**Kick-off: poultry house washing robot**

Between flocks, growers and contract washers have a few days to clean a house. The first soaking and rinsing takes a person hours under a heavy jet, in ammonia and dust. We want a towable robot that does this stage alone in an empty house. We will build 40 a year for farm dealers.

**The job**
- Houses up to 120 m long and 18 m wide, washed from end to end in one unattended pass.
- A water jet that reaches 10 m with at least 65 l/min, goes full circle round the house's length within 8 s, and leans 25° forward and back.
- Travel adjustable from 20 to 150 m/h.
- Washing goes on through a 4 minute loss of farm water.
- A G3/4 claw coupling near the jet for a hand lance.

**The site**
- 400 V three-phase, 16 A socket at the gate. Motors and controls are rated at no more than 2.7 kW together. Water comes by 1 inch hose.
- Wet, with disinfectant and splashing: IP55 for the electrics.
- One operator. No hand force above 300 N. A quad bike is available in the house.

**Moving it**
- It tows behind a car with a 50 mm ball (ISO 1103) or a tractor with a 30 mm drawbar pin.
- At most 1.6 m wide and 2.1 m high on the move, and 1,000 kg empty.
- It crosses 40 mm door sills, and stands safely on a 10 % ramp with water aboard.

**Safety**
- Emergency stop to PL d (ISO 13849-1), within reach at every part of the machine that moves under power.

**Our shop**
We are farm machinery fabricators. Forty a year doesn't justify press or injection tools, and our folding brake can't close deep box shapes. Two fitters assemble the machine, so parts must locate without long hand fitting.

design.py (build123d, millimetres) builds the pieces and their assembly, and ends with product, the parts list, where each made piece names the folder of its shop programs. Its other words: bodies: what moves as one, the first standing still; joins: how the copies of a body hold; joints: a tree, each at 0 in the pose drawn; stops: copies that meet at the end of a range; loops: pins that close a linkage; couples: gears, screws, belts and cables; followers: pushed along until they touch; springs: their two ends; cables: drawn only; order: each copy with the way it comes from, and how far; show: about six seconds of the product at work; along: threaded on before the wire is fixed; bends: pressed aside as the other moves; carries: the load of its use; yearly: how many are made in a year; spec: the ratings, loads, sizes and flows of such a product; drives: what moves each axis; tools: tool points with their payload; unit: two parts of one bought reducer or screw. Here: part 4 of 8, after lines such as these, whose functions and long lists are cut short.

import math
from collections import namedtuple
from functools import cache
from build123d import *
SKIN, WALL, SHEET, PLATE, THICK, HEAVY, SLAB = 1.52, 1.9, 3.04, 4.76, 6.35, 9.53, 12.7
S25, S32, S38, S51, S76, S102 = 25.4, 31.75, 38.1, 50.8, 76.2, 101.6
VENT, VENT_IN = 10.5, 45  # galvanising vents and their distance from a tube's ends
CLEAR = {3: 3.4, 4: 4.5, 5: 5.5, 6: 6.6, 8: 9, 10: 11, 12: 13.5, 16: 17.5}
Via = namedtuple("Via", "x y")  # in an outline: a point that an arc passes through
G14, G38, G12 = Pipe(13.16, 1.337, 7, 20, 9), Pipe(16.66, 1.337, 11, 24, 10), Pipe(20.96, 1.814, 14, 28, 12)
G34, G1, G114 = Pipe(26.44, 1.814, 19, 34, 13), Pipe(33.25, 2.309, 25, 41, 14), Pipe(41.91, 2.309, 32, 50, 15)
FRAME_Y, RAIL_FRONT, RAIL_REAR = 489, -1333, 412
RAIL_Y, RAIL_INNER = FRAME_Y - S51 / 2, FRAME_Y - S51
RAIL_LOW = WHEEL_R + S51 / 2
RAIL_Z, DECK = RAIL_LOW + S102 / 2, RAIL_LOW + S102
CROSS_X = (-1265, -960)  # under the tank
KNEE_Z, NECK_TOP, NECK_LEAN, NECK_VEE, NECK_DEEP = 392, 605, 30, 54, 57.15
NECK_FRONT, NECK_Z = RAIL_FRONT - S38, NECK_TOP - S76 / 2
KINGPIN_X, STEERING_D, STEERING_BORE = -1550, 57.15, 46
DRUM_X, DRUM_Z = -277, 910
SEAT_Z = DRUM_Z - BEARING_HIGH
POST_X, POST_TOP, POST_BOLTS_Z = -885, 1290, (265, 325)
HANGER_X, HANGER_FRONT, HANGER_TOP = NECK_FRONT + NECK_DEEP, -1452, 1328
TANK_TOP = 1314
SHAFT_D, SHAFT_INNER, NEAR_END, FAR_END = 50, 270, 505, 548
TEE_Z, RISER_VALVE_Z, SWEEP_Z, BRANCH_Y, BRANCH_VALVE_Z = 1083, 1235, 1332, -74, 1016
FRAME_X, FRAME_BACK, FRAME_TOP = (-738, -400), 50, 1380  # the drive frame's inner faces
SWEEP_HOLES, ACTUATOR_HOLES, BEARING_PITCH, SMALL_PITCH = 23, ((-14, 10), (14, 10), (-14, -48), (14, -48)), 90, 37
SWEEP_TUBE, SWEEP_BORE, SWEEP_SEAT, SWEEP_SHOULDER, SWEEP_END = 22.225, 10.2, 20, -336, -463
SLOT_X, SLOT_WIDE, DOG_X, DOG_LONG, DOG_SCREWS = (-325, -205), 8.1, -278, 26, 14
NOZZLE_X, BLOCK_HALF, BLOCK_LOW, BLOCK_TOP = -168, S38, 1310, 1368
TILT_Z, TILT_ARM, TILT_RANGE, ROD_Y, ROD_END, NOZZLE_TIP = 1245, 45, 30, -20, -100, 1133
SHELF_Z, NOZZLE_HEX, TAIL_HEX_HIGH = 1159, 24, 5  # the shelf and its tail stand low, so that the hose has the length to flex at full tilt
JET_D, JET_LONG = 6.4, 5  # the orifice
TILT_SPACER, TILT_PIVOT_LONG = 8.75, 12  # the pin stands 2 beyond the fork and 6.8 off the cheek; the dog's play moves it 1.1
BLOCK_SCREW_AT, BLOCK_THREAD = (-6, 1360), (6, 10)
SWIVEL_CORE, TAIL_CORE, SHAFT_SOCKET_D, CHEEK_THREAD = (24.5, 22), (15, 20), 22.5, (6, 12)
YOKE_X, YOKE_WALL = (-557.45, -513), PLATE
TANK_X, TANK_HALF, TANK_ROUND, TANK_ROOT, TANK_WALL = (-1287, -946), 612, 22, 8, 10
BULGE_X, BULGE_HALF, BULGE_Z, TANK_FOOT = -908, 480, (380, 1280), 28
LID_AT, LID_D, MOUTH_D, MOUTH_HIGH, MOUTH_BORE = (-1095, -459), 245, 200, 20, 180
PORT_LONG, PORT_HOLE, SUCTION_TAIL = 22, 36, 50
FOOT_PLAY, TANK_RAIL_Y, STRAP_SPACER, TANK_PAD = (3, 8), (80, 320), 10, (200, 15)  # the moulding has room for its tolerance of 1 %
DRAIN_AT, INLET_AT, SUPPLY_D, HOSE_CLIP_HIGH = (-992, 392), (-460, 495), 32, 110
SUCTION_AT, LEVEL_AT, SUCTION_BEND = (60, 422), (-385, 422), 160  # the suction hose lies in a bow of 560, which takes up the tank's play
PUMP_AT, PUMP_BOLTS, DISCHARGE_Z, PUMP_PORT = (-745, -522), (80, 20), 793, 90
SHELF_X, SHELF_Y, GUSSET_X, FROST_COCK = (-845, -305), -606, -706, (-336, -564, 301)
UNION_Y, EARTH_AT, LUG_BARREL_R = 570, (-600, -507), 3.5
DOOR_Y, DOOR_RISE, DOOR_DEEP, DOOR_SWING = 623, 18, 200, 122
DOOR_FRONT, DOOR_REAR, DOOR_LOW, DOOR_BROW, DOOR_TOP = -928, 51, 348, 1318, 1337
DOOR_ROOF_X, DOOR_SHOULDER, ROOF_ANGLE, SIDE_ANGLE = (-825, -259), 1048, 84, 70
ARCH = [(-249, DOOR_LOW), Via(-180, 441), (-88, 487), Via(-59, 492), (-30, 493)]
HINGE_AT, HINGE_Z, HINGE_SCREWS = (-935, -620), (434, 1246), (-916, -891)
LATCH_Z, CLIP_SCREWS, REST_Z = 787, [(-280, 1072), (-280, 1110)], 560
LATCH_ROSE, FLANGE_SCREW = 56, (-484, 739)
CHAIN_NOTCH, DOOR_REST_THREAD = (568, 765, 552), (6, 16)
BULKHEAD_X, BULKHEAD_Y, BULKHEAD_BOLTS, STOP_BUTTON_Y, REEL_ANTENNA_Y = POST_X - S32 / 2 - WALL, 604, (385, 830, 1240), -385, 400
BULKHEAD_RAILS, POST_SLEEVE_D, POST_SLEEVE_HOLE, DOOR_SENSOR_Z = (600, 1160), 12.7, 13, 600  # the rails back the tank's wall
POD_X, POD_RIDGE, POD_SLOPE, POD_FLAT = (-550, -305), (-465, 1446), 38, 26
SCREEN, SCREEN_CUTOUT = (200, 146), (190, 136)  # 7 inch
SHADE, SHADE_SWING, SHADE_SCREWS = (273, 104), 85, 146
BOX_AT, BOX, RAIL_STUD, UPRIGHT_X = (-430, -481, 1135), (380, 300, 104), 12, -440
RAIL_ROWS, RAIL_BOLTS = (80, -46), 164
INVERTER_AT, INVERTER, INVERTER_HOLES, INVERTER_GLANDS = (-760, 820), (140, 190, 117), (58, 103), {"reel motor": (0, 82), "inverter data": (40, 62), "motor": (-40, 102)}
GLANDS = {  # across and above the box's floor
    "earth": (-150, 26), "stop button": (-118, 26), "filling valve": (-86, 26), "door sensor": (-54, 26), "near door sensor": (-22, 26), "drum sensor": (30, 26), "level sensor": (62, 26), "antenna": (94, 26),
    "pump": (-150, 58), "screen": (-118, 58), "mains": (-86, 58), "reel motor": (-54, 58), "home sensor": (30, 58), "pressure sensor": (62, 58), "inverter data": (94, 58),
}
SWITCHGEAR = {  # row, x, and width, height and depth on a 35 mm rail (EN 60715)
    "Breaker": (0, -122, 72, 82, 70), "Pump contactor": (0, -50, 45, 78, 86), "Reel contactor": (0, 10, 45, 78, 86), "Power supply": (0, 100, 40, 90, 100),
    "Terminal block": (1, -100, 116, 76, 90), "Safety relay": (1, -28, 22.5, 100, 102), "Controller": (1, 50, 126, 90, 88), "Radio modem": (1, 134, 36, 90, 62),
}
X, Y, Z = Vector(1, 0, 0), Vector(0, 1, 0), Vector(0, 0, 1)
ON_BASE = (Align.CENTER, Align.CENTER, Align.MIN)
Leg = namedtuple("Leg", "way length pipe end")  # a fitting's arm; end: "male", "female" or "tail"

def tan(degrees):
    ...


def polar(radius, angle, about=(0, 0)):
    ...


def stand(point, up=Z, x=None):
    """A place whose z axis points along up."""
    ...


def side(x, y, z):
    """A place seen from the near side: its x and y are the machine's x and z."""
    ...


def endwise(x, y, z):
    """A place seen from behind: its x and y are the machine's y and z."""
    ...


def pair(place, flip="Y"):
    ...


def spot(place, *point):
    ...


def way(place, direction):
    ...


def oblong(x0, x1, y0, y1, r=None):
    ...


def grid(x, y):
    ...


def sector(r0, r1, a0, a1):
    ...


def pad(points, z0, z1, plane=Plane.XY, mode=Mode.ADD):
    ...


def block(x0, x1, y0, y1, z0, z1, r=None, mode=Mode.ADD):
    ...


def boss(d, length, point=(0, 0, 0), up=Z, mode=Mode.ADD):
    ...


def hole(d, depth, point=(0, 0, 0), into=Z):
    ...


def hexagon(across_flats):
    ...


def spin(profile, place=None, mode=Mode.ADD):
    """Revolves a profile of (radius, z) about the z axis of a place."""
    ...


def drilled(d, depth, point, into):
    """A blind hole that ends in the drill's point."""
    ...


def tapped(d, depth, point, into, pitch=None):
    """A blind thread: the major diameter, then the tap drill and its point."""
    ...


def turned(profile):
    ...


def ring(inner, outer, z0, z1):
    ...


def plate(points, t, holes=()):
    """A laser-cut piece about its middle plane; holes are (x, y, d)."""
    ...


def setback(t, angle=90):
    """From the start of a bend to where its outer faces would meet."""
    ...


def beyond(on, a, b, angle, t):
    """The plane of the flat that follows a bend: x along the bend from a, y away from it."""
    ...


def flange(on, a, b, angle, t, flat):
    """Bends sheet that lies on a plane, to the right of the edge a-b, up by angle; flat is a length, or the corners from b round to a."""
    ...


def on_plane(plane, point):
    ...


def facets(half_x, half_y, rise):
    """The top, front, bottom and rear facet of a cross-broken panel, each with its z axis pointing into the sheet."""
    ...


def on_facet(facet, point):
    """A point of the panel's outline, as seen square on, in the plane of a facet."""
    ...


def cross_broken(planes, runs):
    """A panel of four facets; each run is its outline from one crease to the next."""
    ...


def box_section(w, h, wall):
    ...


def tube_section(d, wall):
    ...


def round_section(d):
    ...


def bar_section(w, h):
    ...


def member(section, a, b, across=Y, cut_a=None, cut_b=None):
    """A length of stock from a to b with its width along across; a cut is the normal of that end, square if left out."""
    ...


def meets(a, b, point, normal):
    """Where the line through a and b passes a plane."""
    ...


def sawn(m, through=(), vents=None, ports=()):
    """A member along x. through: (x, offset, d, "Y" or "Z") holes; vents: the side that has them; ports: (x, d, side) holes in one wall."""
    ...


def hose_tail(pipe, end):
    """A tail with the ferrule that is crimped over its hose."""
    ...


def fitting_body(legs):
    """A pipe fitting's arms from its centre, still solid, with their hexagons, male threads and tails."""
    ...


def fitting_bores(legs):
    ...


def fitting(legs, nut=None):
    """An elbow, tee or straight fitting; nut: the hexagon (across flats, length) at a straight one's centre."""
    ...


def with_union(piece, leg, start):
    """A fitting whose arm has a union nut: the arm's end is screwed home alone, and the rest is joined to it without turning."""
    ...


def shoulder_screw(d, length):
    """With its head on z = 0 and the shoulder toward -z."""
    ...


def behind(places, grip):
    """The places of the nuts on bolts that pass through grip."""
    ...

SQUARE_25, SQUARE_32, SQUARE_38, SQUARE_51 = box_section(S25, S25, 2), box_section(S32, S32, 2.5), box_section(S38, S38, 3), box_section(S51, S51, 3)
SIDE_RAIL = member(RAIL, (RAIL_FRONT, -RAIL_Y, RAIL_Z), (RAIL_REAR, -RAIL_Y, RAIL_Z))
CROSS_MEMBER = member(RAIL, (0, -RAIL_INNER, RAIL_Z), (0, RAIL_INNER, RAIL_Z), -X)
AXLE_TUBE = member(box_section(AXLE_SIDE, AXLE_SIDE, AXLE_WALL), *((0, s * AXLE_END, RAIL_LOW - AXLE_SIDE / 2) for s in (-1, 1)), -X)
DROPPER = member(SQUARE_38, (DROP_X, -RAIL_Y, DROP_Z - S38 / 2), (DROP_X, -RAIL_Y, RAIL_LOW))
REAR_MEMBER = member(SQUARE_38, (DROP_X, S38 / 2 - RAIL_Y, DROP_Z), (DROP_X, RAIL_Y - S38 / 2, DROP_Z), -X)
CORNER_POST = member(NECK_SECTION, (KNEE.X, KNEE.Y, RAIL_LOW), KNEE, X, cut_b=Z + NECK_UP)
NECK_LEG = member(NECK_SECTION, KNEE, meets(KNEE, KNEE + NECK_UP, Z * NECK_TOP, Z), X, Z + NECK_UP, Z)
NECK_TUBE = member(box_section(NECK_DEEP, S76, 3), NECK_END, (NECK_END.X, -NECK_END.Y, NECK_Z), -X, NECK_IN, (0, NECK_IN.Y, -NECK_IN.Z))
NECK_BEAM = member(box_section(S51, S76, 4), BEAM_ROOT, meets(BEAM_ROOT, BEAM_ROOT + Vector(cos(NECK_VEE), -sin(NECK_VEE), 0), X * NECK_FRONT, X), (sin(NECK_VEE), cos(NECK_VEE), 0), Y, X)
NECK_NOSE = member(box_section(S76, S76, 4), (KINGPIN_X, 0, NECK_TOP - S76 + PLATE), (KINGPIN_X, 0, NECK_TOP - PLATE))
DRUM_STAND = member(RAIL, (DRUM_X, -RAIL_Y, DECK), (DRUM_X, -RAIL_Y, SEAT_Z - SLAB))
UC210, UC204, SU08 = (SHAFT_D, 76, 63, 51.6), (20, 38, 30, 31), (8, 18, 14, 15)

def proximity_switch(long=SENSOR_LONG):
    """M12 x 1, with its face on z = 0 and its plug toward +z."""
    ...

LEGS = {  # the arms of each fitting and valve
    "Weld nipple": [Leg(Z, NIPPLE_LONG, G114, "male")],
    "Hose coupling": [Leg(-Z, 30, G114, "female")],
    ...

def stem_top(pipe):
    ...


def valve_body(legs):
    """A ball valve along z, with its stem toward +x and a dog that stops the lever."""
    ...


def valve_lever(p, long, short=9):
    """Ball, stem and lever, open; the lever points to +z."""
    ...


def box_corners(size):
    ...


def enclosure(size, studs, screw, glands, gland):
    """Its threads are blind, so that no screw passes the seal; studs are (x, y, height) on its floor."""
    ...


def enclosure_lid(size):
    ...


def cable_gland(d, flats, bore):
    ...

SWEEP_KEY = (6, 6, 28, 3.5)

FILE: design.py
def make_sweep_gearmotor_shaft():
    with BuildPart() as part:
        r = SWEEP_SEAT / 2
        spin([(r, 0.5), (15, 0.5), (15, 17.5), (20, 17.5), (20, 37.5), (15, 37.5), (15, 55.5), (19, 55.5), (19, 65), (r, 65)])
        block(-3.02, 3.02, 0, r + 2.8, 0, 65, mode=Mode.SUBTRACT)
        hole(5, 20, Z * 60, Y)
    return part.part


def make_sweep_key():
    with BuildPart() as part:
        block(-3, 3, 0, SWEEP_KEY[1], 0, SWEEP_KEY[2])
    return part.part


BLOCK_FRONT, BLOCK_REAR, SHAFT_SOCKET = NOZZLE_X - S51 / 2, NOZZLE_X + S51 / 2, 8
SWEEP_SHAFT = [(SWEEP_BORE / 2, SWEEP_END), (SWEEP_SEAT / 2 - 0.5, SWEEP_END), (SWEEP_SEAT / 2 - 0.01, SWEEP_END + 0.5), (SWEEP_SEAT / 2 - 0.01, SWEEP_SHOULDER), (SWEEP_TUBE / 2, SWEEP_SHOULDER),
               (SWEEP_TUBE / 2, BLOCK_FRONT + SHAFT_SOCKET), (SWEEP_BORE / 2, BLOCK_FRONT + SHAFT_SOCKET)]
KEYWAY_END = SWEEP_END + SWEEP_KEY[2] + 3


def make_sweep_shaft():
    """Along z, with the keyway toward +y and the dog's slot through it along x."""
    with BuildPart() as part:
        spin(SWEEP_SHAFT)
        pad(oblong(-SLOT_WIDE / 2, SLOT_WIDE / 2, *SLOT_X, SLOT_WIDE / 2), -15, 15, Plane.YZ, Mode.SUBTRACT)
        pad(oblong(-3.01, 3.01, SWEEP_END - 10, KEYWAY_END, 3.01), -15, SWEEP_KEY[3] - SWEEP_SEAT / 2, Plane.XZ, Mode.SUBTRACT)
    return part.part


NOZZLE_BLOCK = member(bar_section(S51, 2 * BLOCK_HALF), (NOZZLE_X, 0, BLOCK_LOW), (NOZZLE_X, 0, BLOCK_TOP), X)
CHEEK_SCREWS = [(NOZZLE_X + s * 14, BLOCK_TOP - 11) for s in (-1, 1)]


def make_nozzle_block():
    """Along x from its underside; the swivel enters from +y and the cheek lies on -z."""
    axis = SWEEP_Z - BLOCK_LOW
    with BuildPart() as part:
        add(sawn(NOZZLE_BLOCK))
        hole(G34.d, G34.grip + 2, (axis, S51 / 2, 0), -Y)
        drilled(*SWIVEL_CORE, (axis, S51 / 2, 0), -Y)
        hole(G38.d, G38.grip + 2, into=X)
        drilled(*TAIL_CORE, (0, 0, 0), X)
        drilled(SHAFT_SOCKET_D, SHAFT_SOCKET, (axis, -S51 / 2, 0), Y)
        for x, z in CHEEK_SCREWS:
            tapped(*CHEEK_THREAD, (z - BLOCK_LOW, x - NOZZLE_X, -BLOCK_HALF), Z)
        for s in (-1, 1):
            tapped(*BLOCK_THREAD, (BLOCK_SCREW_AT[1] - BLOCK_LOW, s * S51 / 2, BLOCK_SCREW_AT[0]), Y * -s)
    return part.part


def make_nozzle_cheek():
    top = BLOCK_TOP - TILT_Z
    return plate([(-S51 / 2, top, 4), (-S51 / 2, top - 45, 60), (-11, -12, 9), (11, -12, 9), (S51 / 2, top - 45, 60), (S51 / 2, top, 4)], THICK, [(0, 0, 6), *((x - NOZZLE_X, z - TILT_Z, CLEAR[6]) for x, z in CHEEK_SCREWS)])


FAN_Y = BLOCK_HALF - TILT_SPACER - 0.1  # the tilt arm's outer face


def make_tilt_arm():
    """A fan with a fork for the rod's pin, about its pivot; its shelf carries the nozzle."""
    low, web, reach = SHELF_Z - TILT_Z + setback(SHEET), Plane.XY.offset(-SHEET), FAN_Y + 15 - setback(SHEET)
    fork = [(11, TILT_ARM + 15), (2.6, TILT_ARM + 15), (2.6, TILT_ARM - 3), Via(0, TILT_ARM - 5.6), (-2.6, TILT_ARM - 3), (-2.6, TILT_ARM + 15), (-11, TILT_ARM + 15)]
    with BuildPart() as part:
        pad([(-15, low), (15, low), (15, -26, 10), (53, 13, 3), *fork, (-53, 13, 3), (-15, -26, 10)], 0, SHEET, web)
        flange(web, (15, low), (-15, low), -90, SHEET, [(30, reach, 12), (0, reach, 12)])
        for s in (-1, 1):
            pad([(s * 20, -6, 2), (s * 41, 14, 2), (s * 20, 36, 2)], 0, SHEET, web, Mode.SUBTRACT)
        hole(8.2, SHEET, into=-Z)
        hole(G38.d + 0.4, SHEET, (0, SHELF_Z - TILT_Z, -FAN_Y), Y)
    return part.part


def make_tilt_pivot():
    return shoulder_screw(8, TILT_PIVOT_LONG)


def make_tilt_spacer():
    return turned(ring(8.2, 20, 0, TILT_SPACER))


# The hose is crimped to the gap between its tails, and no longer. The lower tail's stud passes through the shelf, and the nozzle is the nut that clamps it there.
LEGS["Block tail"] = [Leg(Z, 14, G38, "male"), Leg(-Z, 20, G38, "tail")]
LEGS["Nozzle tail"] = [Leg(-Z, TAIL_HEX_HIGH / 2 + 12, G38, "male"), Leg(Z, TAIL_HEX_HIGH / 2 + 16, G38, "tail")]
LEGS["Nozzle"] = [Leg(Z, 0, G38, "female")]


def make_block_tail():
    return fitting(LEGS["Block tail"], (21, 8))


def make_nozzle_tail():
    return fitting(LEGS["Nozzle tail"], (NOZZLE_HEX, TAIL_HEX_HIGH))


def make_nozzle():
    tip, floor, r = NOZZLE_TIP - SHELF_Z, -G38.grip - 3, NOZZLE_HEX / 2 - 0.5
    with BuildPart() as part:
        spin([(0, tip), (9, tip), (r, tip + 6), (r, tip + 16), (10.5, tip + 19), (10.5, 0), (0, 0)])
        pad(hexagon(NOZZLE_HEX), tip + 6, tip + 16)
        spin([(0, tip), (JET_D / 2, tip), (JET_D / 2, tip + JET_LONG), (G38.bore / 2, floor), (G38.d / 2, floor), (G38.d / 2, 0), (0, 0)], mode=Mode.SUBTRACT)
    return part.part


SWIVEL_END = -LEGS["Riser elbow"][1].length + G114.grip - BLOCK_REAR


def make_swivel():
    """The part that stands still; z runs from the block's face to the elbow."""
    with BuildPart() as part:
        spin([(0, 15.1), (14, 15.1), (14, 30.05), (17, 30.05), (17, 39.95), (14, 39.95), (14, 63), (16, 63), (16, 76), (22, SWIVEL_END - 28), (22, SWIVEL_END - 17), (G114.d / 2, SWIVEL_END - 17), (G114.d / 2, SWIVEL_END), (0, SWIVEL_END)])
        pad(hexagon(34), 63, 75)
        hole(G34.bore, SWIVEL_END)
    return part.part


def make_swivel_rotor():
    r = G34.bore / 2
    return turned([(r, -G34.grip), (G34.d / 2, -G34.grip), (G34.d / 2, 0), (21, 0), (21, 60), (19, 62), (14.05, 62), (14.05, 40), (17.05, 40), (17.05, 30), (14.05, 30), (14.05, 15), (r, 15)])


PUSH_D, ROD_Z = 9.525, TILT_Z + TILT_ARM
THRUST_X = YOKE_X[1] + 6
PUSH_ROD = [(0, YOKE_X[1] - 1), (3.5, YOKE_X[1] - 1), (3.99, YOKE_X[1] - 0.5), (3.99, THRUST_X + 0.63 * SU08[3]), (PUSH_D / 2, THRUST_X + 0.63 * SU08[3]), (PUSH_D / 2, DOG_X + DOG_LONG / 2), (0, DOG_X + DOG_LONG / 2)]
DOG_TONGUE = member(bar_section(12.7, 7.938), (DOG_X - DOG_LONG / 2, -PUSH_D / 2 - 6.35, SWEEP_Z), (DOG_X + DOG_LONG / 2, -PUSH_D / 2 - 6.35, SWEEP_Z))
TILT_ROD = member(round_section(PUSH_D), (DOG_X + 6, ROD_Y, ROD_Z), (ROD_END, ROD_Y, ROD_Z))


def make_push_rod():
    with BuildPart() as part:
        spin(PUSH_ROD)
        for s in (-1, 1):
            hole(4.1, PUSH_D, (-PUSH_D / 2, 0, DOG_X + s * DOG_SCREWS / 2), X)
    return part.part


def make_dog_tongue():
    return sawn(DOG_TONGUE, [(DOG_LONG / 2 + s * DOG_SCREWS / 2, 0, 4, "Y") for s in (-1, 1)])


def make_dog():
    low = ROD_Z + PUSH_D / 2 - SWEEP_Z
    return plate([(-DOG_LONG / 2, 6), (-DOG_LONG / 2, -8), (6, low), (6 + DOG_LONG, low), (DOG_LONG / 2, -8), (DOG_LONG / 2, 6)], PLATE)


def make_tilt_rod():
    return sawn(TILT_ROD, [(NOZZLE_X - DOG_X - 6, 0, 5, "Y")])


def make_tilt_pin():
    """Its grooved half stands proud, and grips a drilled hole."""
    return turned([(0, 0), (2.2, 0), (2.54, 0.6), (2.54, 8), (2.49, 9), (2.49, 15.4), (2.2, 16), (0, 16)])


YOKE = member(box_section(round(YOKE_X[1] - YOKE_X[0], 2), 63.5, YOKE_WALL), *((sum(YOKE_X) / 2, 0, SWEEP_Z + s * S32 / 2) for s in (-1, 1)), X)


def make_yoke():
    """A slice of box section that joins the actuator to the thrust bearing."""
    half = YOKE.section["w"] / 2
    with BuildPart() as part:
        add(sawn(YOKE))
        hole(CLEAR[8], YOKE_WALL, (S32 / 2, -half, 0), Y)
        for z, d in ((0, 14), (-SMALL_PITCH / 2, 4), (SMALL_PITCH / 2, 4)):
            hole(d, YOKE_WALL, (S32 / 2, half, z), -Y)
    return part.part


TILT_TRAVEL = TILT_ARM * tan(TILT_RANGE)
ACTUATOR_OUT = YOKE_X[0] - FRAME_X[0]


def make_tilt_actuator():
    with BuildPart() as part:
        block(-21, 21, -60, 20, 0, 32, 8)
        boss(32, ACTUATOR_OUT - 32)
        boss(38, 105, (0, -39, 0))
        hole(20.1, ACTUATOR_OUT - 65, Z * 33)
        for x, y in ACTUATOR_HOLES:
            hole(5, 12, (x, y, 0))
    return part.part


def make_tilt_actuator_rod():
    with BuildPart() as part:
        boss(20, ACTUATOR_OUT - 64, Z * 64)
        hole(8, 16, Z * ACTUATOR_OUT, -Z)
    return part.part


# ---------------------------------------------------------------- tank and pump
PORTS = [side(DRAIN_AT[0], -TANK_HALF, DRAIN_AT[1]), stand((TANK_X[0], *INLET_AT), -X), endwise(BULGE_X, *SUCTION_AT), endwise(BULGE_X, *LEVEL_AT)]


def tank_form(inset):
    """The tank's outside, or with an inset its inside; its foot sits between the rails and cross members."""
    def rounded(x0, x1, half, z0, z1, r):
        box = Solid.make_box(x1 - x0 - 2 * inset, 2 * (half - inset), z1 - z0 - 2 * inset, Plane((x0 + inset, inset - half, z0 + inset)))
        return box.fillet(r - inset, box.edges())

    with BuildPart(mode=Mode.PRIVATE) as part:
        add(rounded(*TANK_X, TANK_HALF, DECK, TANK_TOP, TANK_ROUND))
        add(rounded(TANK_X[1] - 100, BULGE_X, BULGE_HALF, *BULGE_Z, 16))
        add(rounded(CROSS_X[0] + S51 / 2 + FOOT_PLAY[0], CROSS_X[1] - S51 / 2 - FOOT_PLAY[0], RAIL_INNER - FOOT_PLAY[1], DECK - TANK_FOOT, DECK + 60, 14))
        neck = MOUTH_D / 2 - inset
        spin([(0, -20), (neck, -20), (neck, MOUTH_HIGH - inset, 11 - inset), (0, MOUTH_HIGH - inset)], Pos(*LID_AT, TANK_TOP))
        fillet([edge for face in part.faces() for wire in face.inner_wires() for edge in wire.edges()], TANK_ROOT + 0.92 * inset)
    return part.part


def make_tank():
    with BuildPart() as part:
        add(tank_form(0))
        add(tank_form(TANK_WALL), mode=Mode.SUBTRACT)
        hole(MOUTH_BORE, 2 * TANK_WALL, (*LID_AT, TANK_TOP + MOUTH_HIGH), -Z)
        for at in PORTS:
            hole(PORT_HOLE, 2 * TANK_WALL, at.position, way(at, -Z))
    return part.part


def make_tank_port():
    """A spin-weld boss."""
    r = G1.bore / 2
    return turned([(r, -TANK_WALL), (PORT_HOLE / 2 - 0.3, -TANK_WALL), (PORT_HOLE / 2 - 0.3, 0), (23, 0), (23, 4), (21, 6), (21, PORT_LONG), (G1.d / 2, PORT_LONG), (G1.d / 2, PORT_LONG - G1.grip - 3), (r, PORT_LONG - G1.grip - 3)])


def make_lid_ring():
    r = MOUTH_D / 2
    return turned([(r + 0.6, TANK_ROOT), (r + 0.6 + TANK_ROOT, 0), (r + 16, 0), (r + 16, 8), (r + 10, 8), (r + 10, 34), (r - 6, 34), (r - 6, MOUTH_HIGH + 1), (r + 0.6, MOUTH_HIGH + 1)])


def make_tank_lid():
    """A screw lid with grips and a vent."""
    r, top = LID_D / 2, 57
    with BuildPart() as part:
        spin([(0, top - 10), (MOUTH_D / 2 - 6, top - 13), (MOUTH_D / 2 - 6, 34), (MOUTH_D / 2 + 10, 34), (MOUTH_D / 2 + 10, 16), (r, 16), (r, top - 16, 6), (r - 24, top - 6), (30, top), (20, top), (20, top + 8), (28.5, top + 8), (28.5, top + 25, 7), (0, top + 25)])
        for k in range(6):
            pad([(40, top - 4), (r - 8, top - 16), (r - 8, top - 3, 3), (40, top + 2)], -3, 3, Plane(Rot(0, 0, 60 * k) * Rot(90, 0, 0)))
    return part.part


TANK_STRAP = (HANGER_X + S25 / 2, POST_X + 5)


def make_tank_strap():
    return plate(oblong(TANK_STRAP[0] - 12, TANK_STRAP[1] + 14, -20, 20, 5), WALL, [(x, 0, CLEAR[8]) for x in TANK_STRAP])


def make_strap_spacer():
    return turned(ring(8.4, 16, 0, STRAP_SPACER))


def make_tank_pad():
    return plate(oblong(-TANK_PAD[0] / 2, TANK_PAD[0] / 2, -15, 15), TANK_PAD[1])


LEGS.update({
    "Drain elbow": [Leg(Y, 37, G1, "male"), Leg(-X, 40, G12, "male")],
    "Drain valve": [Leg(s * Z, 29, G12, "female") for s in (-1, 1)],
    "Drain nipple": [Leg(-Z, 18, G12, "male")],
    "Inlet elbow": [Leg(X, 50, G1, "male"), Leg(Z, 36, G34, "male")],
    "Inlet valve": [Leg(-Z, 31, G34, "female"), Leg(Z, 48, G34, "male")],
    "Filling valve": [Leg(-Z, 78, G34, "female"), Leg(Z, 90, G34, "tail")],
    "Suction tail": [Leg(-Z, 21, G1, "male"), Leg(Z, SUCTION_TAIL, G1, "tail")],
    "Level sensor": [Leg(-Z, 16, G1, "male")],
    "Pump": [Leg(Y, PUMP_PORT, G1, "female"), Leg(X, PUMP_PORT, G1, "female")],
    "Discharge tee": [Leg(-X, 45, G1, "male"), Leg(-Z, 36, G1, "female"), Leg(Z, 36, G14, "female")],
    "Pressure sensor": [Leg(-Z, 11, G14, "male")],
    "Check valve": [Leg(Z, 56, G1, "male"), Leg(-Z, 56, G1, "tail")],
    "Union rotor": [Leg(-Z, 16, G1, "male")],
    "Frost cock": [Leg(Z, DECK + 4 - FROST_COCK[2], G14, "male"), Leg(-Z, 20, G14, "female")],
})


def make_drain_elbow():
    return fitting(LEGS["Drain elbow"])


def make_drain_valve():
    return valve_body(LEGS["Drain valve"])


def make_drain_valve_lever():
    top = stem_top(G12)
    with BuildPart() as part:
        add(valve_lever(G12, 16, 16))
        pad([(top + 6, -14), (top + 16, -14), (top + 18, -24, 4), (top + 32, -22, 5), (top + 32, 22, 5), (top + 18, 24, 4), (top + 16, 14), (top + 6, 14)], -6, 6, Plane.XZ)
    return part.part


def make_drain_nipple():
    with BuildPart() as part:
        fitting_body(LEGS["Drain nipple"])
        pad(hexagon(24), -4, 3)
        spin([(0, 0), (8, 0), (8, 9), (9.5, 9), (8, 16), (0, 16)])
        hole(11, 40, Z * -20)
    return part.part


def make_inlet_elbow():
    return fitting(LEGS["Inlet elbow"])


def make_inlet_valve():
    return valve_body(LEGS["Inlet valve"])


def make_inlet_valve_lever():
    return valve_lever(G34, 30, 30)


def make_filling_valve():
    with BuildPart() as part:
        fitting_body(LEGS["Filling valve"])
        block(-24, 24, -26, 26, -48, 48, 5)
        block(-22, 22, 26, 76, -44, 40, 6)
        fitting_bores(LEGS["Filling valve"])
    return with_union(part.part, LEGS["Filling valve"][0], 48)


def make_hose_clip():
    with BuildPart() as part:
        spin(ring(SUPPLY_D, SUPPLY_D + 1.6, -6, 6))
        block(-11, 11, -SUPPLY_D / 2 - 9, -SUPPLY_D / 2 - 0.3, -6, 6, 2)
    return part.part


def make_suction_tail():
    return with_union(fitting(LEGS["Suction tail"], (38, 10)), LEGS["Suction tail"][1], 9)


def transmitter(legs, flats, d, long):
    with BuildPart() as part:
        fitting_body(legs)
        pad(hexagon(flats), 0, 9)
        boss(d, long)
        boss(12, long + 14)
    return part.part


def make_level_sensor():
    return transmitter(LEGS["Level sensor"], 38, 27, 45)


def make_pressure_sensor():
    return transmitter(LEGS["Pressure sensor"], 22, 20, 40)


PUMP_PORTS = (SUCTION_AT[1] - DECK, DISCHARGE_Z - DECK)


def make_pump():
    """Vertical multistage, on its foot: stages, lantern, finned motor, fan cowl and terminal box."""
    motor = PUMP_PORTS[1] + 50
    with BuildPart() as part:
        block(-98, 98, -68, 68, 0, 14, 14)
        spin([(0, 0), (60, 0), (60, motor - 14), (80, motor - 14), (80, motor), (74, motor), (74, motor + 215), (86, motor + 215), (86, motor + 285, 20), (0, motor + 285)])
        for k in range(12):
            pad(oblong(70, 86, -2, 2), motor + 12, motor + 215, Plane(Rot(0, 0, 30 * k + 15)))
        block(-48, 48, 60, 128, motor + 30, motor + 135, 8)
        boss(10, 84, Z * 40, X)
        for leg, z in zip(LEGS["Pump"], PUMP_PORTS):
            boss(46, leg.length, Z * z, leg.way)
            hole(G1.d, G1.grip + 3, Z * z + leg.way * leg.length, -leg.way)
            hole(G1.bore, leg.length, Z * z, leg.way)
        hole(50, PUMP_PORTS[1] - PUMP_PORTS[0] + 40, Z * (PUMP_PORTS[0] - 20))
        for x, y in grid(*PUMP_BOLTS):
            hole(CLEAR[10], 14, (x, y, 0))
    return part.part


def make_discharge_tee():
    return fitting(LEGS["Discharge tee"])


def make_check_valve():
    return with_union(fitting(LEGS["Check valve"], (44, 40)), LEGS["Check valve"][0], 23)


def make_pump_shelf():
    holes = [*((PUMP_AT[0] + x, PUMP_AT[1] + y, CLEAR[10]) for x, y in grid(*PUMP_BOLTS)), (*FROST_COCK[:2], G14.d), (*EARTH_AT, CLEAR[6])]
    return plate([(SHELF_X[0], -FRAME_Y), (SHELF_X[0], SHELF_Y, 10), (SHELF_X[1], SHELF_Y, 10), (SHELF_X[1], -FRAME_Y)], THICK, holes)


def make_earth_lug():
    with BuildPart() as part:
        pad(oblong(-6, 12, -6, 6, 5), 0, 0.8)
        boss(2 * LUG_BARREL_R - 0.2, 12, (10, 0, LUG_BARREL_R), X)
        hole(6.4, 0.8)
    return part.part


def make_shelf_gusset():
    return plate([(0, 0), (SHELF_Y + FRAME_Y + 6, 0), (SHELF_Y + FRAME_Y + 6, -12), (-14, -88), (0, -88)], THICK)


def make_frost_cock():
    return valve_body(LEGS["Frost cock"])


def make_frost_cock_lever():
    return valve_lever(G14, 18, 18)


UNION_OUT = UNION_Y - NEAR_END


def make_rotary_union():
    """The housing, with z from the shaft's end and its port toward -y."""
    with BuildPart() as part:
        spin([(17.05, 22), (32, 22), (32, UNION_OUT + 20), (24, UNION_OUT + 28), (0, UNION_OUT + 28), (0, UNION_OUT + 14), (13, UNION_OUT + 14), (13, 50), (17.05, 50), (17.05, 42), (23.05, 42), (23.05, 30), (17.05, 30)])
        spin([(0, 14), (18, 14), (18, 83), *hose_tail(G1, 108)[3:]], stand(Z * UNION_OUT, -Y))
        hole(24, 108, Z * UNION_OUT, -Y)
        hole(34.1, 28, Z * 22)
    return part.part

def make_union_rotor():
    with BuildPart() as part:
        fitting_body(LEGS["Union rotor"])
        pad(hexagon(41), 0, 12)
        spin([(0, 0), (17, 0), (17, 30.05), (23, 30.05), (23, 41.95), (17, 41.95), (17, 49.95), (0, 49.95)])
        hole(G1.bore, 70, Z * -18)
    return part.part


def make_union_stay():
    """A fork that keeps the union's housing from turning."""
    reach = UNION_Y - RAIL_Y - 35
    return plate([(-45, 0), (-34, -reach - 14, 6), (-19, -reach - 14), (-19, 4 - reach), Via(0, 23 - reach), (19, 4 - reach), (19, -reach - 14), (34, -reach - 14, 6), (45, 0)], THICK)


# ---------------------------------------------------------------- doors and bulkhead
DOOR_HALF = ((DOOR_REAR + 3 - DOOR_FRONT) / 2, (DOOR_BROW - DOOR_LOW) / 2)
DOOR_CENTRE = (DOOR_FRONT + DOOR_HALF[0], DOOR_LOW + DOOR_HALF[1])
DOOR = side(DOOR_CENTRE[0], -DOOR_Y, DOOR_CENTRE[1])
DOOR_FACETS = facets(*DOOR_HALF, DOOR_RISE)


def on_door(point):
    x, y = point[0] - DOOR_CENTRE[0], point[1] - DOOR_CENTRE[1]
    return Via(x, y) if isinstance(point, Via) else (x, y)


def door_point(point, facet):
    """A point of the side view on the door's outer face, with the way into the sheet."""
    return stand(DOOR_FACETS[facet].from_local_coords(on_facet(DOOR_FACETS[facet], on_door(point))), DOOR_FACETS[facet].z_dir, DOOR_FACETS[facet].x_dir)


def on_crease(a, b, s):
    """Where the edge a-b of the door crosses the crease that runs to its upper (1) or lower (-1) rear corner."""
    return tuple(meets(on_door(a), on_door(b), (0, 0), (s * DOOR_HALF[1], -DOOR_HALF[0])))[:2]


DOOR_KNEE, DOOR_PEAK = (DOOR_REAR, DOOR_SHOULDER), (DOOR_ROOF_X[1], DOOR_TOP)
CHAMFER_CREASE, ARCH_CREASE = on_crease(DOOR_KNEE, DOOR_PEAK, 1), on_crease(ARCH[2], (ARCH[2][0] + 10, ARCH[2][1] + 2), -1)
DOOR_RUNS = [
    [CHAMFER_CREASE, *map(on_door, (DOOR_PEAK, (DOOR_ROOF_X[0], DOOR_TOP), (DOOR_FRONT, DOOR_BROW)))],
    [on_door((DOOR_FRONT, DOOR_BROW)), on_door((DOOR_FRONT, DOOR_LOW))],
    [*map(on_door, ((DOOR_FRONT, DOOR_LOW), *ARCH[:2])), ARCH_CREASE],
    [ARCH_CREASE, *map(on_door, (*ARCH[3:], (DOOR_REAR, ARCH[-1][1]), DOOR_KNEE)), CHAMFER_CREASE],
]


def door_edge(facet, a, b, angle, relief=2):
    a, b = (Vector(on_facet(DOOR_FACETS[facet], p)) for p in (a, b))
    step = (b - a).normalized() * relief
    return DOOR_FACETS[facet], tuple(a + step)[:2], tuple(b - step)[:2], angle, SKIN


DOOR_EDGES = [door_edge(3, *DOOR_RUNS[3][-3:-1], SIDE_ANGLE), door_edge(3, *DOOR_RUNS[3][-2:], SIDE_ANGLE), door_edge(0, *DOOR_RUNS[0][:2], SIDE_ANGLE), door_edge(0, *DOOR_RUNS[0][1:3], ROOF_ANGLE)]
DOOR_FLANGES = [beyond(*edge) for edge in DOOR_EDGES]  # rear, two on the slope, roof
REAR_FLANGE, ROOF = (Plane(DOOR * DOOR_FLANGES[k].location) for k in (0, 3))


def flange_end(k, other, depth=DOOR_DEEP, gap=0.4):
    """How far along its bend a flange runs, at some depth, before it meets the next one."""
    here, there = DOOR_FLANGES[k], DOOR_FLANGES[other]
    line = [here.from_local_coords((x, depth, SKIN)) for x in (0, 100)]
    if {k, other} == {1, 2}:
        corner, normal = DOOR_FLANGES[2].origin - DOOR_FLANGES[2].x_dir * 2, here.x_dir + there.x_dir
    else:
        corner, normal = there.from_local_coords((0, 0, SKIN)), there.z_dir
    return on_plane(here, meets(*line, corner, normal))[0] + (gap if other < k else -gap)


def on_rear_flange(y, z):
    return stand(meets((0, y, z), (1, y, z), REAR_FLANGE.origin, REAR_FLANGE.z_dir), -REAR_FLANGE.z_dir, Z)


CAM_DEEP, CAM_HALF = 26, 10
LATCH = on_rear_flange(0.2 - FRAME_Y - REAR_FLANGE.z_dir.Y * (CAM_DEEP - 4) - REAR_FLANGE.z_dir.X * CAM_HALF, LATCH_Z)
CORNER_LINE = [DOOR_FLANGES[0].from_local_coords((flange_end(0, 1, depth, 0), depth, SKIN)) for depth in (15, DOOR_DEEP - 10)]
CORNER_ANGLE, CORNER_LONG = DOOR_FLANGES[0].z_dir.get_angle(DOOR_FLANGES[1].z_dir), (CORNER_LINE[1] - CORNER_LINE[0]).length
CORNER = stand(CORNER_LINE[1], DOOR_FLANGES[0].z_dir, CORNER_LINE[0] - CORNER_LINE[1])
CORNER_BACK = setback(PLATE, CORNER_ANGLE)
CORNER_SLOPE = beyond(Plane.XY, (0, -CORNER_BACK), (CORNER_LONG, -CORNER_BACK), CORNER_ANGLE, PLATE).location
CORNER_SCREWS = [*(Pos(CORNER_LONG * (k + 0.5) / 4, -16, 0) for k in range(4)), *(CORNER_SLOPE * Pos(CORNER_LONG * k, 14, 0) for k in (0.3, 0.7))]
POD_OPENING = [(POD_X[0] + 12, -586), (POD_X[1] - 12, -470)]


def door(near):
    """Cross-broken, about the centre of its cross, with z outward."""
    with BuildPart(mode=Mode.PRIVATE) as part:
        cross_broken(DOOR_FACETS, DOOR_RUNS)
        for k, edge in enumerate(DOOR_EDGES):
            start, end = flange_end(k, k - 1) if k else 0, flange_end(k, k + 1) if k < 3 else math.dist(*edge[1:3]) + 40
            flange(*edge, [(end, DOOR_DEEP), (start, DOOR_DEEP)])
        marks = [door_point((x, z), 1) for x in HINGE_SCREWS for z in HINGE_Z] + [door_point(p, 0) for p in CLIP_SCREWS if near]
        small = [CORNER * at * Pos(0, 0, -SKIN) for at in CORNER_SCREWS] + [DOOR.inverse() * on_rear_flange(*FLANGE_SCREW) * Rot(180, 0, 0)] * near
        for at, d in (*((at, CLEAR[6]) for at in marks), (DOOR.inverse() * LATCH * Rot(180, 0, 0), 22.4), *((at, CLEAR[4]) for at in small)):
            hole(d, SKIN, at.position, way(at, Z))
        if near:
            (x0, y0), (x1, y1) = (on_plane(ROOF, meets((*p, 0), (*p, 1), ROOF.origin, ROOF.z_dir)) for p in POD_OPENING)
            pad(oblong(x0, x1, y0, y1, 8), 0, SKIN, DOOR_FLANGES[3], Mode.SUBTRACT)
        else:
            (x0, y0), (x1, _) = (on_plane(REAR_FLANGE, on_rear_flange(-CHAIN_NOTCH[2], z).position) for z in CHAIN_NOTCH[:2])
            pad(oblong(x0, x1, y0, DOOR_DEEP + 20, 8), 0, SKIN, DOOR_FLANGES[0], Mode.SUBTRACT)
    return part.part


def make_door():
    with BuildPart() as part:
        add(door(True))
    return part.part


def make_far_door():
    with BuildPart() as part:
        add(mirror(door(False), Plane.XY, mode=Mode.PRIVATE))
    return part.part


def make_corner_strap():
    with BuildPart() as part:
        block(0, CORNER_LONG, -26, -CORNER_BACK, 0, PLATE)
        flange(Plane.XY, (0, -CORNER_BACK), (CORNER_LONG, -CORNER_BACK), CORNER_ANGLE, PLATE, 24)
        for at in CORNER_SCREWS:
            hole(4, PLATE, at.position, way(at, Z))
    return part.part


def knuckle(r, long, swing, moving):
    """A hinge's barrel about z; its dogs let the moving half turn from 0 back to -swing."""
    if moving:
        spin(ring(r + 0.1, 2 * r, 0.05, long / 2))
        pad(sector(r / 4, 2 * r, 0, 90 + swing), 0, 3.05, mode=Mode.SUBTRACT)
    else:
        spin([(0, -long / 2), (r, -long / 2), (r, 0), (r / 2, 0), (r / 2, long / 2 + 0.1), (r, long / 2 + 0.1), (r, long / 2 + 2), (0, long / 2 + 2)])
        pad(sector(r / 2 - 0.1, r - 0.2, 0, 90), -1, 3)


HINGE_LEAF = Plane(Pos(-HINGE_AT[0], -HINGE_AT[1], -HINGE_Z[0]) * DOOR * door_point((HINGE_SCREWS[0], HINGE_Z[0]), 1))
HINGE_PITCH = (HINGE_SCREWS[1] - HINGE_SCREWS[0]) * math.hypot(1, DOOR_RISE / DOOR_HALF[0])


def make_door_hinge():
    with BuildPart() as part:
        knuckle(6, 50, DOOR_SWING, False)
        back = -BULKHEAD_Y - HINGE_AT[1]
        block(-3, 3, 4, back, -25, 0)
        block(-6, 24, back - 3, back, -25, 25)
    return part.part


def make_door_hinge_leaf():
    with BuildPart() as part:
        knuckle(6, 50, DOOR_SWING, True)
        pad(oblong(-11.5, HINGE_PITCH + 10, -25, 25, 3), SKIN, SKIN + 6, HINGE_LEAF)
        block(4.5, 10, -1, 3, 4, 25)
        for x in (0, HINGE_PITCH):
            hole(6, 8, HINGE_LEAF.from_local_coords((x, 0, 0)), HINGE_LEAF.z_dir)
    return part.part


def make_latch_housing():
    with BuildPart() as part:
        spin([(6.05, -20), (11, -20), (11, 0), (LATCH_ROSE / 2, 0), (LATCH_ROSE / 2, 4), (14, 8), (6.05, 8)])
        pad(sector(6.1, 12, 0, 90), 7, 11)
    return part.part


def make_latch_handle():
    """A T handle on a spindle with a square end; a quarter turn."""
    with BuildPart() as part:
        spin([(0, 4 - CAM_DEEP), (8, 4 - CAM_DEEP), (8, -20.1), (6, -20.1), (6, 11.1), (13, 11.1), (10, 20), (10, 40), (0, 40)])
        pad(sector(5, 12, 180, 360), 8.1, 12)
        block(-4, 4, -4, 4, 0.2 - CAM_DEEP, 5 - CAM_DEEP)
        pad(oblong(-10, 10, -28, 28, 7), 34, 48)
        hole(5, 12, Z * -CAM_DEEP)
    return part.part


def make_latch_cam():
    with BuildPart() as part:
        block(-46, 10, -CAM_HALF, CAM_HALF, 0, 4, 6)
        block(-4.05, 4.05, -4.05, 4.05, 0, 4, mode=Mode.SUBTRACT)
    return part.part


def panel_nut(d, flats, high):
    with BuildPart() as part:
        pad(hexagon(flats), 0, high)
        hole(d, high)
    return part.part


def make_latch_nut():
    return panel_nut(22, 27, 5)


REST_Y = -spot(DOOR * door_point((DRUM_X, REST_Z), 2), Z * SKIN).Y
DOOR_REST = member(round_section(19.05), (DRUM_X, -FRAME_Y, REST_Z), (DRUM_X, 15 - REST_Y, REST_Z), X)


def make_door_rest():
    with BuildPart() as part:
        add(sawn(DOOR_REST))
        tapped(*DOOR_REST_THREAD, X * DOOR_REST.length, -X)
    return part.part


SENSOR_TAB = member(bar_section(SLAB, S25), *((DRUM_X, REST_Y - 45, z) for z in (REST_Z + 19.05 / 2, DOOR_SENSOR_Z + 14)))


def make_sensor_tab():
    return sawn(SENSOR_TAB, [(SENSOR_TAB.length - 14, 0, 12, "Y")])


def make_door_sensor():
    return proximity_switch()


def make_door_buffer():
    return turned([(0, -12), (3, -12), (3, 0), (10, 0), (10, 10), (2, 15), (0, 15)])


CLIP_PITCH = math.dist(*CLIP_SCREWS) * math.hypot(1, DOOR_RISE / DOOR_HALF[1])


def make_cable_clip():
    """Screwed inside the door; the screen's cable runs through it."""
    with BuildPart() as part:
        block(-8, 8, -CLIP_PITCH / 2 - 8, CLIP_PITCH / 2 + 8, 0, 18, 4)
        hole(10, 16, (-8, 0, 9), X)
        for s in (-1, 1):
            hole(6, 16, (0, s * CLIP_PITCH / 2, 0))
    return part.part


DOOR_POST = member(SQUARE_32, (POST_X, -FRAME_Y - S32 / 2, RAIL_LOW - 10), (POST_X, -FRAME_Y - S32 / 2, POST_TOP), X)


def make_door_post():
    low = RAIL_LOW - 10
    return sawn(DOOR_POST, [*((z - low, 0, POST_SLEEVE_HOLE, "Z") for z in POST_BOLTS_Z), *((z - low, 0, POST_SLEEVE_HOLE, "Y") for z in BULKHEAD_BOLTS)])


POST_SLEEVE = member(tube_section(POST_SLEEVE_D, 2), (-S32 / 2, 0, 0), (S32 / 2, 0, 0))
BULKHEAD_RAIL = member(SQUARE_32, (POST_X, -FRAME_Y, 0), (POST_X, FRAME_Y, 0), -X)


def make_post_sleeve():
    return sawn(POST_SLEEVE)


def make_bulkhead_rail():
    return sawn(BULKHEAD_RAIL, vents=-Z)


def make_bulkhead():
    """Its front face lies on z = 0, with x and y as the machine's y and z."""
    half, low, top = BULKHEAD_Y - setback(WALL), DECK + 3, TANK_TOP - setback(WALL)
    with BuildPart() as part:
        block(-half, half, low, top, 0, WALL)
        flange(Plane.XY, (-half, low), (-half, top - 20), -90, WALL, 36)
        flange(Plane.XY, (half, top - 20), (half, low), -90, WALL, 36)
        flange(Plane.XY, (8 - half, top), (half - 8, top), 90, WALL, [(2 * half - 16, 52, 8), (0, 52, 8)])
        for y, z in (SUCTION_AT, LEVEL_AT):
            block(y - 34, y + 34, low - 30, z + 28, 0, WALL, 25, Mode.SUBTRACT)
        for s in (-1, 1):
            for z in BULKHEAD_BOLTS:
                hole(CLEAR[8], WALL, (s * (FRAME_Y + S32 / 2), z, 0))
        for y, x, d in ((0, TANK_STRAP[1], CLEAR[8]), (STOP_BUTTON_Y, POST_X + 12, 22.4), (REEL_ANTENNA_Y, POST_X + 12, 10.4)):
            hole(d, WALL, (y, TANK_TOP, x - BULKHEAD_X), -Y)
    return part.part


def make_stop_button():
    return turned([(0, -WALL - 12), (11, -WALL - 12), (11, 0), (15, 0), (15, 8), (10, 8), (10, 20), (20, 20), (20, 27), Via(11, 32), (0, 33)])


def make_stop_button_contacts():
    with BuildPart() as part:
        block(-16, 16, -20, 20, 0, 46, 3)
        hole(22, 14)
    return part.part


# The pod's frame lies on the top edge of its face, with z outward.
POD = Pos(sum(POD_X) / 2, *POD_RIDGE) * Rot(POD_SLOPE, 0, 0)
POD_FOOT = Plane(POD.inverse() * ROOF.location)
SCREEN_Y = -84
SHADE_AXIS = Vector(sum(POD_X) / 2, POD_RIDGE[0] + 7, POD_RIDGE[1] + 7)
SHADE_ANGLE, SHADE_OFF = 180 + POD_SLOPE - SHADE_SWING, 9
SHADE_PLACE = stand(SHADE_AXIS, -X, (0, *polar(1, SHADE_ANGLE)))


def make_screen_pod():
    half, face = (POD_X[1] - POD_X[0]) / 2 - setback(SKIN), Plane.XY.offset(-SKIN)
    ridge = -setback(SKIN, POD_SLOPE)

    def down(plane, x, z):
        return on_plane(plane, meets(plane.from_local_coords((x, 0, z)), plane.from_local_coords((x, 1, z)), POD_FOOT.origin, POD_FOOT.z_dir))[1]

    with BuildPart() as part:
        low = down(face, 0, 0)
        pad(oblong(-half, half, low, ridge), 0, SKIN, face)
        top = flange(face, (-half, ridge), (half, ridge), -POD_SLOPE, SKIN, POD_FLAT)
        edge = (top, (0, POD_FLAT), (2 * half, POD_FLAT), -90, SKIN)
        back = beyond(*edge)
        flange(*edge, down(back, 0, SKIN))
        corners = [top.from_local_coords((0, 3, -0.3)), back.from_local_coords((0, -1.5, 0)), back.from_local_coords((0, down(back, 0, 0), 0)), Vector(0, low + 30, 0)]
        corners[-1] = meets(corners[-1], corners[-1] - Z, POD_FOOT.origin, POD_FOOT.z_dir)
        for edge, order in (((face, (-half, low + 30), (-half, ridge - 3), -90, SKIN), 1), ((face, (half, ridge - 3), (half, low + 30), -90, SKIN), -1)):
            flange(*edge, [on_plane(beyond(*edge), p) for p in corners[1:][::order]])
        block(-SCREEN_CUTOUT[0] / 2, SCREEN_CUTOUT[0] / 2, SCREEN_Y - SCREEN_CUTOUT[1] / 2, SCREEN_Y + SCREEN_CUTOUT[1] / 2, -SKIN, 0, mode=Mode.SUBTRACT)
    return part.part


def make_screen():
    with BuildPart() as part:
        block(-SCREEN[0] / 2, SCREEN[0] / 2, -SCREEN[1] / 2, SCREEN[1] / 2, 0, 6, 6)
        block(-77, 77, -43, 43, 5.2, 6, mode=Mode.SUBTRACT)
        block(-SCREEN_CUTOUT[0] / 2, SCREEN_CUTOUT[0] / 2, -SCREEN_CUTOUT[1] / 2, SCREEN_CUTOUT[1] / 2, -3, 0)
        block(-92, 92, -48, 60, -28, 0)
        edge = SCREEN_CUTOUT[0] / 2
        for x, y in grid(1, 30):
            pad([(x * u, z) for u, z in ((edge - 0.1, -3), (edge - 0.1, -SKIN - 0.05), (edge + 0.6, -SKIN - 0.05), (edge + 0.6, -3), (edge - 0.6, -9), (edge - 0.6, -22), (91, -22), (91, -20), (edge - 1.8, -20), (edge - 1.8, -3))], y - 6, y + 6, Plane.XZ)
    return part.part


def make_shade():
    """About its hinge: x runs to its free edge, and y outward."""
    half, web = SHADE[0] / 2 - setback(SKIN), Plane((0, SHADE_OFF, 0), x_dir=X, z_dir=Y)
    with BuildPart() as part:
        pad(oblong(-4, SHADE[1], -half, half), 0, SKIN, web)
        flange(web, (SHADE[1], -half), (-4, -half), -90, SKIN, [(SHADE[1] + 4, 14, 5), (0, 14, 5)])
        flange(web, (-4, half), (SHADE[1], half), -90, SKIN, [(SHADE[1] + 4, 14, 5), (0, 14, 5)])
        for s in (-1, 1):
            hole(CLEAR[5], SKIN, (SHADE[1] - 16, SHADE_OFF, s * SHADE_SCREWS / 2), Y)
    return part.part


def make_shade_handle():
    half = SHADE_SCREWS / 2
    with BuildPart() as part:
        pad([(-half - 9, 0), (8 - half, 0), (12 - half, 24, 6), (half - 12, 24, 6), (half - 8, 0), (half + 9, 0), (half + 5, 36, 10), (-half - 5, 36, 10)], -9, 9, Plane.XZ)
        for s in (-1, 1):
            hole(5, 12, (s * half, 0, 0))
    return part.part


def make_shade_hinge():
    with BuildPart() as part:
        knuckle(5, 120, SHADE_SWING, False)
        flat = Plane(Rot(0, 0, SHADE_ANGLE))
        pad(oblong(5.6, 20, 4.5, 7), -60, 60, flat)
        pad(oblong(0, 6, 3, 7), -60, 0, flat)
    return part.part


def make_shade_hinge_leaf():
    with BuildPart() as part:
        knuckle(5, 120, SHADE_SWING, True)
        block(-1, 15, SHADE_OFF - 3, SHADE_OFF, -60, 60)
        block(-1, 2.5, 3.5, SHADE_OFF, 5, 60)
    return part.part


# ---------------------------------------------------------------- switchgear
DIN_HIGH = 7.5
LOCK_WASHER, LOCK_TEETH = (5.3, 10, 0.6), 10  # DIN 6797 A for M5, pressed flat
RAIL_STUDS = [(s * RAIL_BOLTS, y, RAIL_STUD) for y in RAIL_ROWS for s in (-1, 1)]
UPRIGHT = member(SQUARE_38, *((UPRIGHT_X, BOX_AT[1] + SHEET + S38 / 2, z) for z in (DECK, BOX_AT[2] + 110)))


def make_upright():
    return sawn(UPRIGHT, ports=[(20, VENT, Z)])


def make_box_plate():
    return plate(oblong(-BOX[0] / 2, BOX[0] / 2, -BOX[1] / 2, BOX[1] / 2, 8), SHEET, [(*p, CLEAR[5]) for p in box_corners(BOX)])


def make_control_box():
    return enclosure(BOX, RAIL_STUDS, 5, GLANDS.values(), 20)


def make_control_box_lid():
    return enclosure_lid(BOX)


def make_din_rail():
    half = [(13.5, 0), (13.5, DIN_HIGH - 1), (17.5, DIN_HIGH - 1), (17.5, DIN_HIGH), (12.5, DIN_HIGH), (12.5, 1)]
    with BuildPart() as part:
        pad([*half, *((-y, z) for y, z in half[::-1])], -RAIL_BOLTS - 10, RAIL_BOLTS + 10, Plane.YZ)
        for s in (-1, 1):
            hole(CLEAR[5], 1, (s * RAIL_BOLTS, 0, 0))
    return part.part


def make_lock_washer():  # its teeth bite into the screw's head and its seat, and bond each rail to the earthed box
    bore, across, thick = LOCK_WASHER
    with BuildPart() as part:
        spin(ring(bore, across, 0, thick))
        with PolarLocations(across / 2, LOCK_TEETH):
            Box(2, 1, thick, align=ON_BASE, mode=Mode.SUBTRACT)
    return part.part


def rail_device(name):
    """A case that snaps on the rail by two sprung barbs, with steps for its terminals."""
    wide, high, deep = SWITCHGEAR[name][2:]
    barb = [(17.55, 22), (17.55, DIN_HIGH - 1.05), (16.9, DIN_HIGH - 1.05), (17.9, 3), (19.2, 3), (19.2, 22), (20.7, 22), (20.7, 3)]
    half = [(16, DIN_HIGH), (16, 22), *barb, (high / 2, 3), (high / 2, 0.7 * deep), (high / 2 - 14, 0.7 * deep), (high / 2 - 14, deep)]
    with BuildPart() as part:
        pad([*half, *((-y, z) for y, z in half[::-1])], -wide / 2, wide / 2, Plane.YZ)
    return part.part


def make_breaker():
    return rail_device("Breaker")


def make_pump_contactor():
    return rail_device("Pump contactor")


def make_reel_contactor():
    return rail_device("Reel contactor")


def make_inverter():
    """On its foot plate, with fins behind the housing and its glands downward."""
    x, y, deep = INVERTER[0] / 2, INVERTER[1] / 2, INVERTER[2]
    with BuildPart() as part:
        block(-x, x, -y - 15, y + 15, 0, 4, 6)
        for k in range(-4, 5):
            block(15 * k - 2, 15 * k + 2, -y, y, 4, 40)
        block(-x, x, -y, y, 40, deep, 10)
        for across, out in INVERTER_GLANDS.values():
            boss(20, 18, (across, -y, out), -Y)
        for p in grid(*INVERTER_HOLES):
            hole(CLEAR[5], 4, (*p, 0))
    return part.part


def make_power_supply():
    return rail_device("Power supply")


def make_terminal_block():
    return rail_device("Terminal block")


def make_safety_relay():
    return rail_device("Safety relay")


def make_controller():
    return rail_device("Controller")


def make_radio_modem():
    return rail_device("Radio modem")


def make_gland():
    return cable_gland(20, 24, 13)


def make_gland_nut():
    return panel_nut(20, 24, 5)


def make_mains_clamp():
    """The cable runs along y, and the screw stands at the origin."""
    with BuildPart() as part:
        block(-9, 33, -10, 10, 0, 23.5, 4)
        hole(CLEAR[6], 23.5)
        hole(13, 20, (22, -10, 12.6), Y)
    return part.part


def make_mains_plug():
    """IEC 60309, 16 A, five poles; its pins point to +z."""
    with BuildPart() as part:
        spin([(0, -60), (6.5, -60), (6.5, -130), (12, -130), (15, -108), (24, -90), (31, -45), (33, -45), (33, -36), (28, -36), (28, 0), (25.5, 0), (25.5, -34), (0, -34)])
        for k in range(5):
            boss(7 if k == 0 else 5, 32, (*polar(13.25, 72 * k), -35))
    return part.part


# ---------------------------------------------------------------- places
AT = {}  # the places of each piece's copies
SCREWS = {}  # the standard of each screw, nut and washer
NUTS = {}


def fasten(name, size, places):
    SCREWS[name], AT[name] = size, places


def nuts(name, size, places):
    """Lock nuts of one size are one piece; NUTS keeps the copies that each fastening takes."""
    piece = f"Nut {size}"
    before = AT.get(piece, [])
    fasten(piece, f"ISO10511 {size}", [*before, *places])
    NUTS[name] = [f"{piece}-{k + 1}" for k in range(len(before), len(AT[piece]))]
    NUTS.update({f"{name}-{k + 1}": [copy] for k, copy in enumerate(NUTS[name])})


def bolt(name, size, places, grip):
    """Bolts with their lock nuts."""
    fasten(f"{name} bolt", size, places)
    nuts(f"{name} nut", size.split()[1].split("x")[0], behind(places, grip))


# Chassis
AT["Side rail"] = pair(SIDE_RAIL.place)
AT["Cross member"] = [Pos(x, 0, 0) * CROSS_MEMBER.place for x in CROSS_X]
AT["Axle tube"] = [AXLE_TUBE.place]
AT["Dropper"] = pair(DROPPER.place)
AT["Rear member"] = [REAR_MEMBER.place]
AT["Corner post"] = pair(CORNER_POST.place)
AT["Neck leg"] = pair(NECK_LEG.place)
AT["Neck tube"] = [NECK_TUBE.place]
AT["Neck beam"] = pair(NECK_BEAM.place, "Z")
AT["Neck nose"] = [NECK_NOSE.place]
AT["Nose plate"] = [Pos(KINGPIN_X, 0, NECK_Z + s * (S76 - PLATE) / 2) for s in (-1, 1)]
AT["Steering sleeve"] = [Pos(KINGPIN_X, 0, NECK_TOP - S76 - 1)]
AT["Drum stand"] = pair(DRUM_STAND.place)
AT["Bearing seat"] = pair(Pos(DRUM_X, -RAIL_Y, SEAT_Z - SLAB / 2))
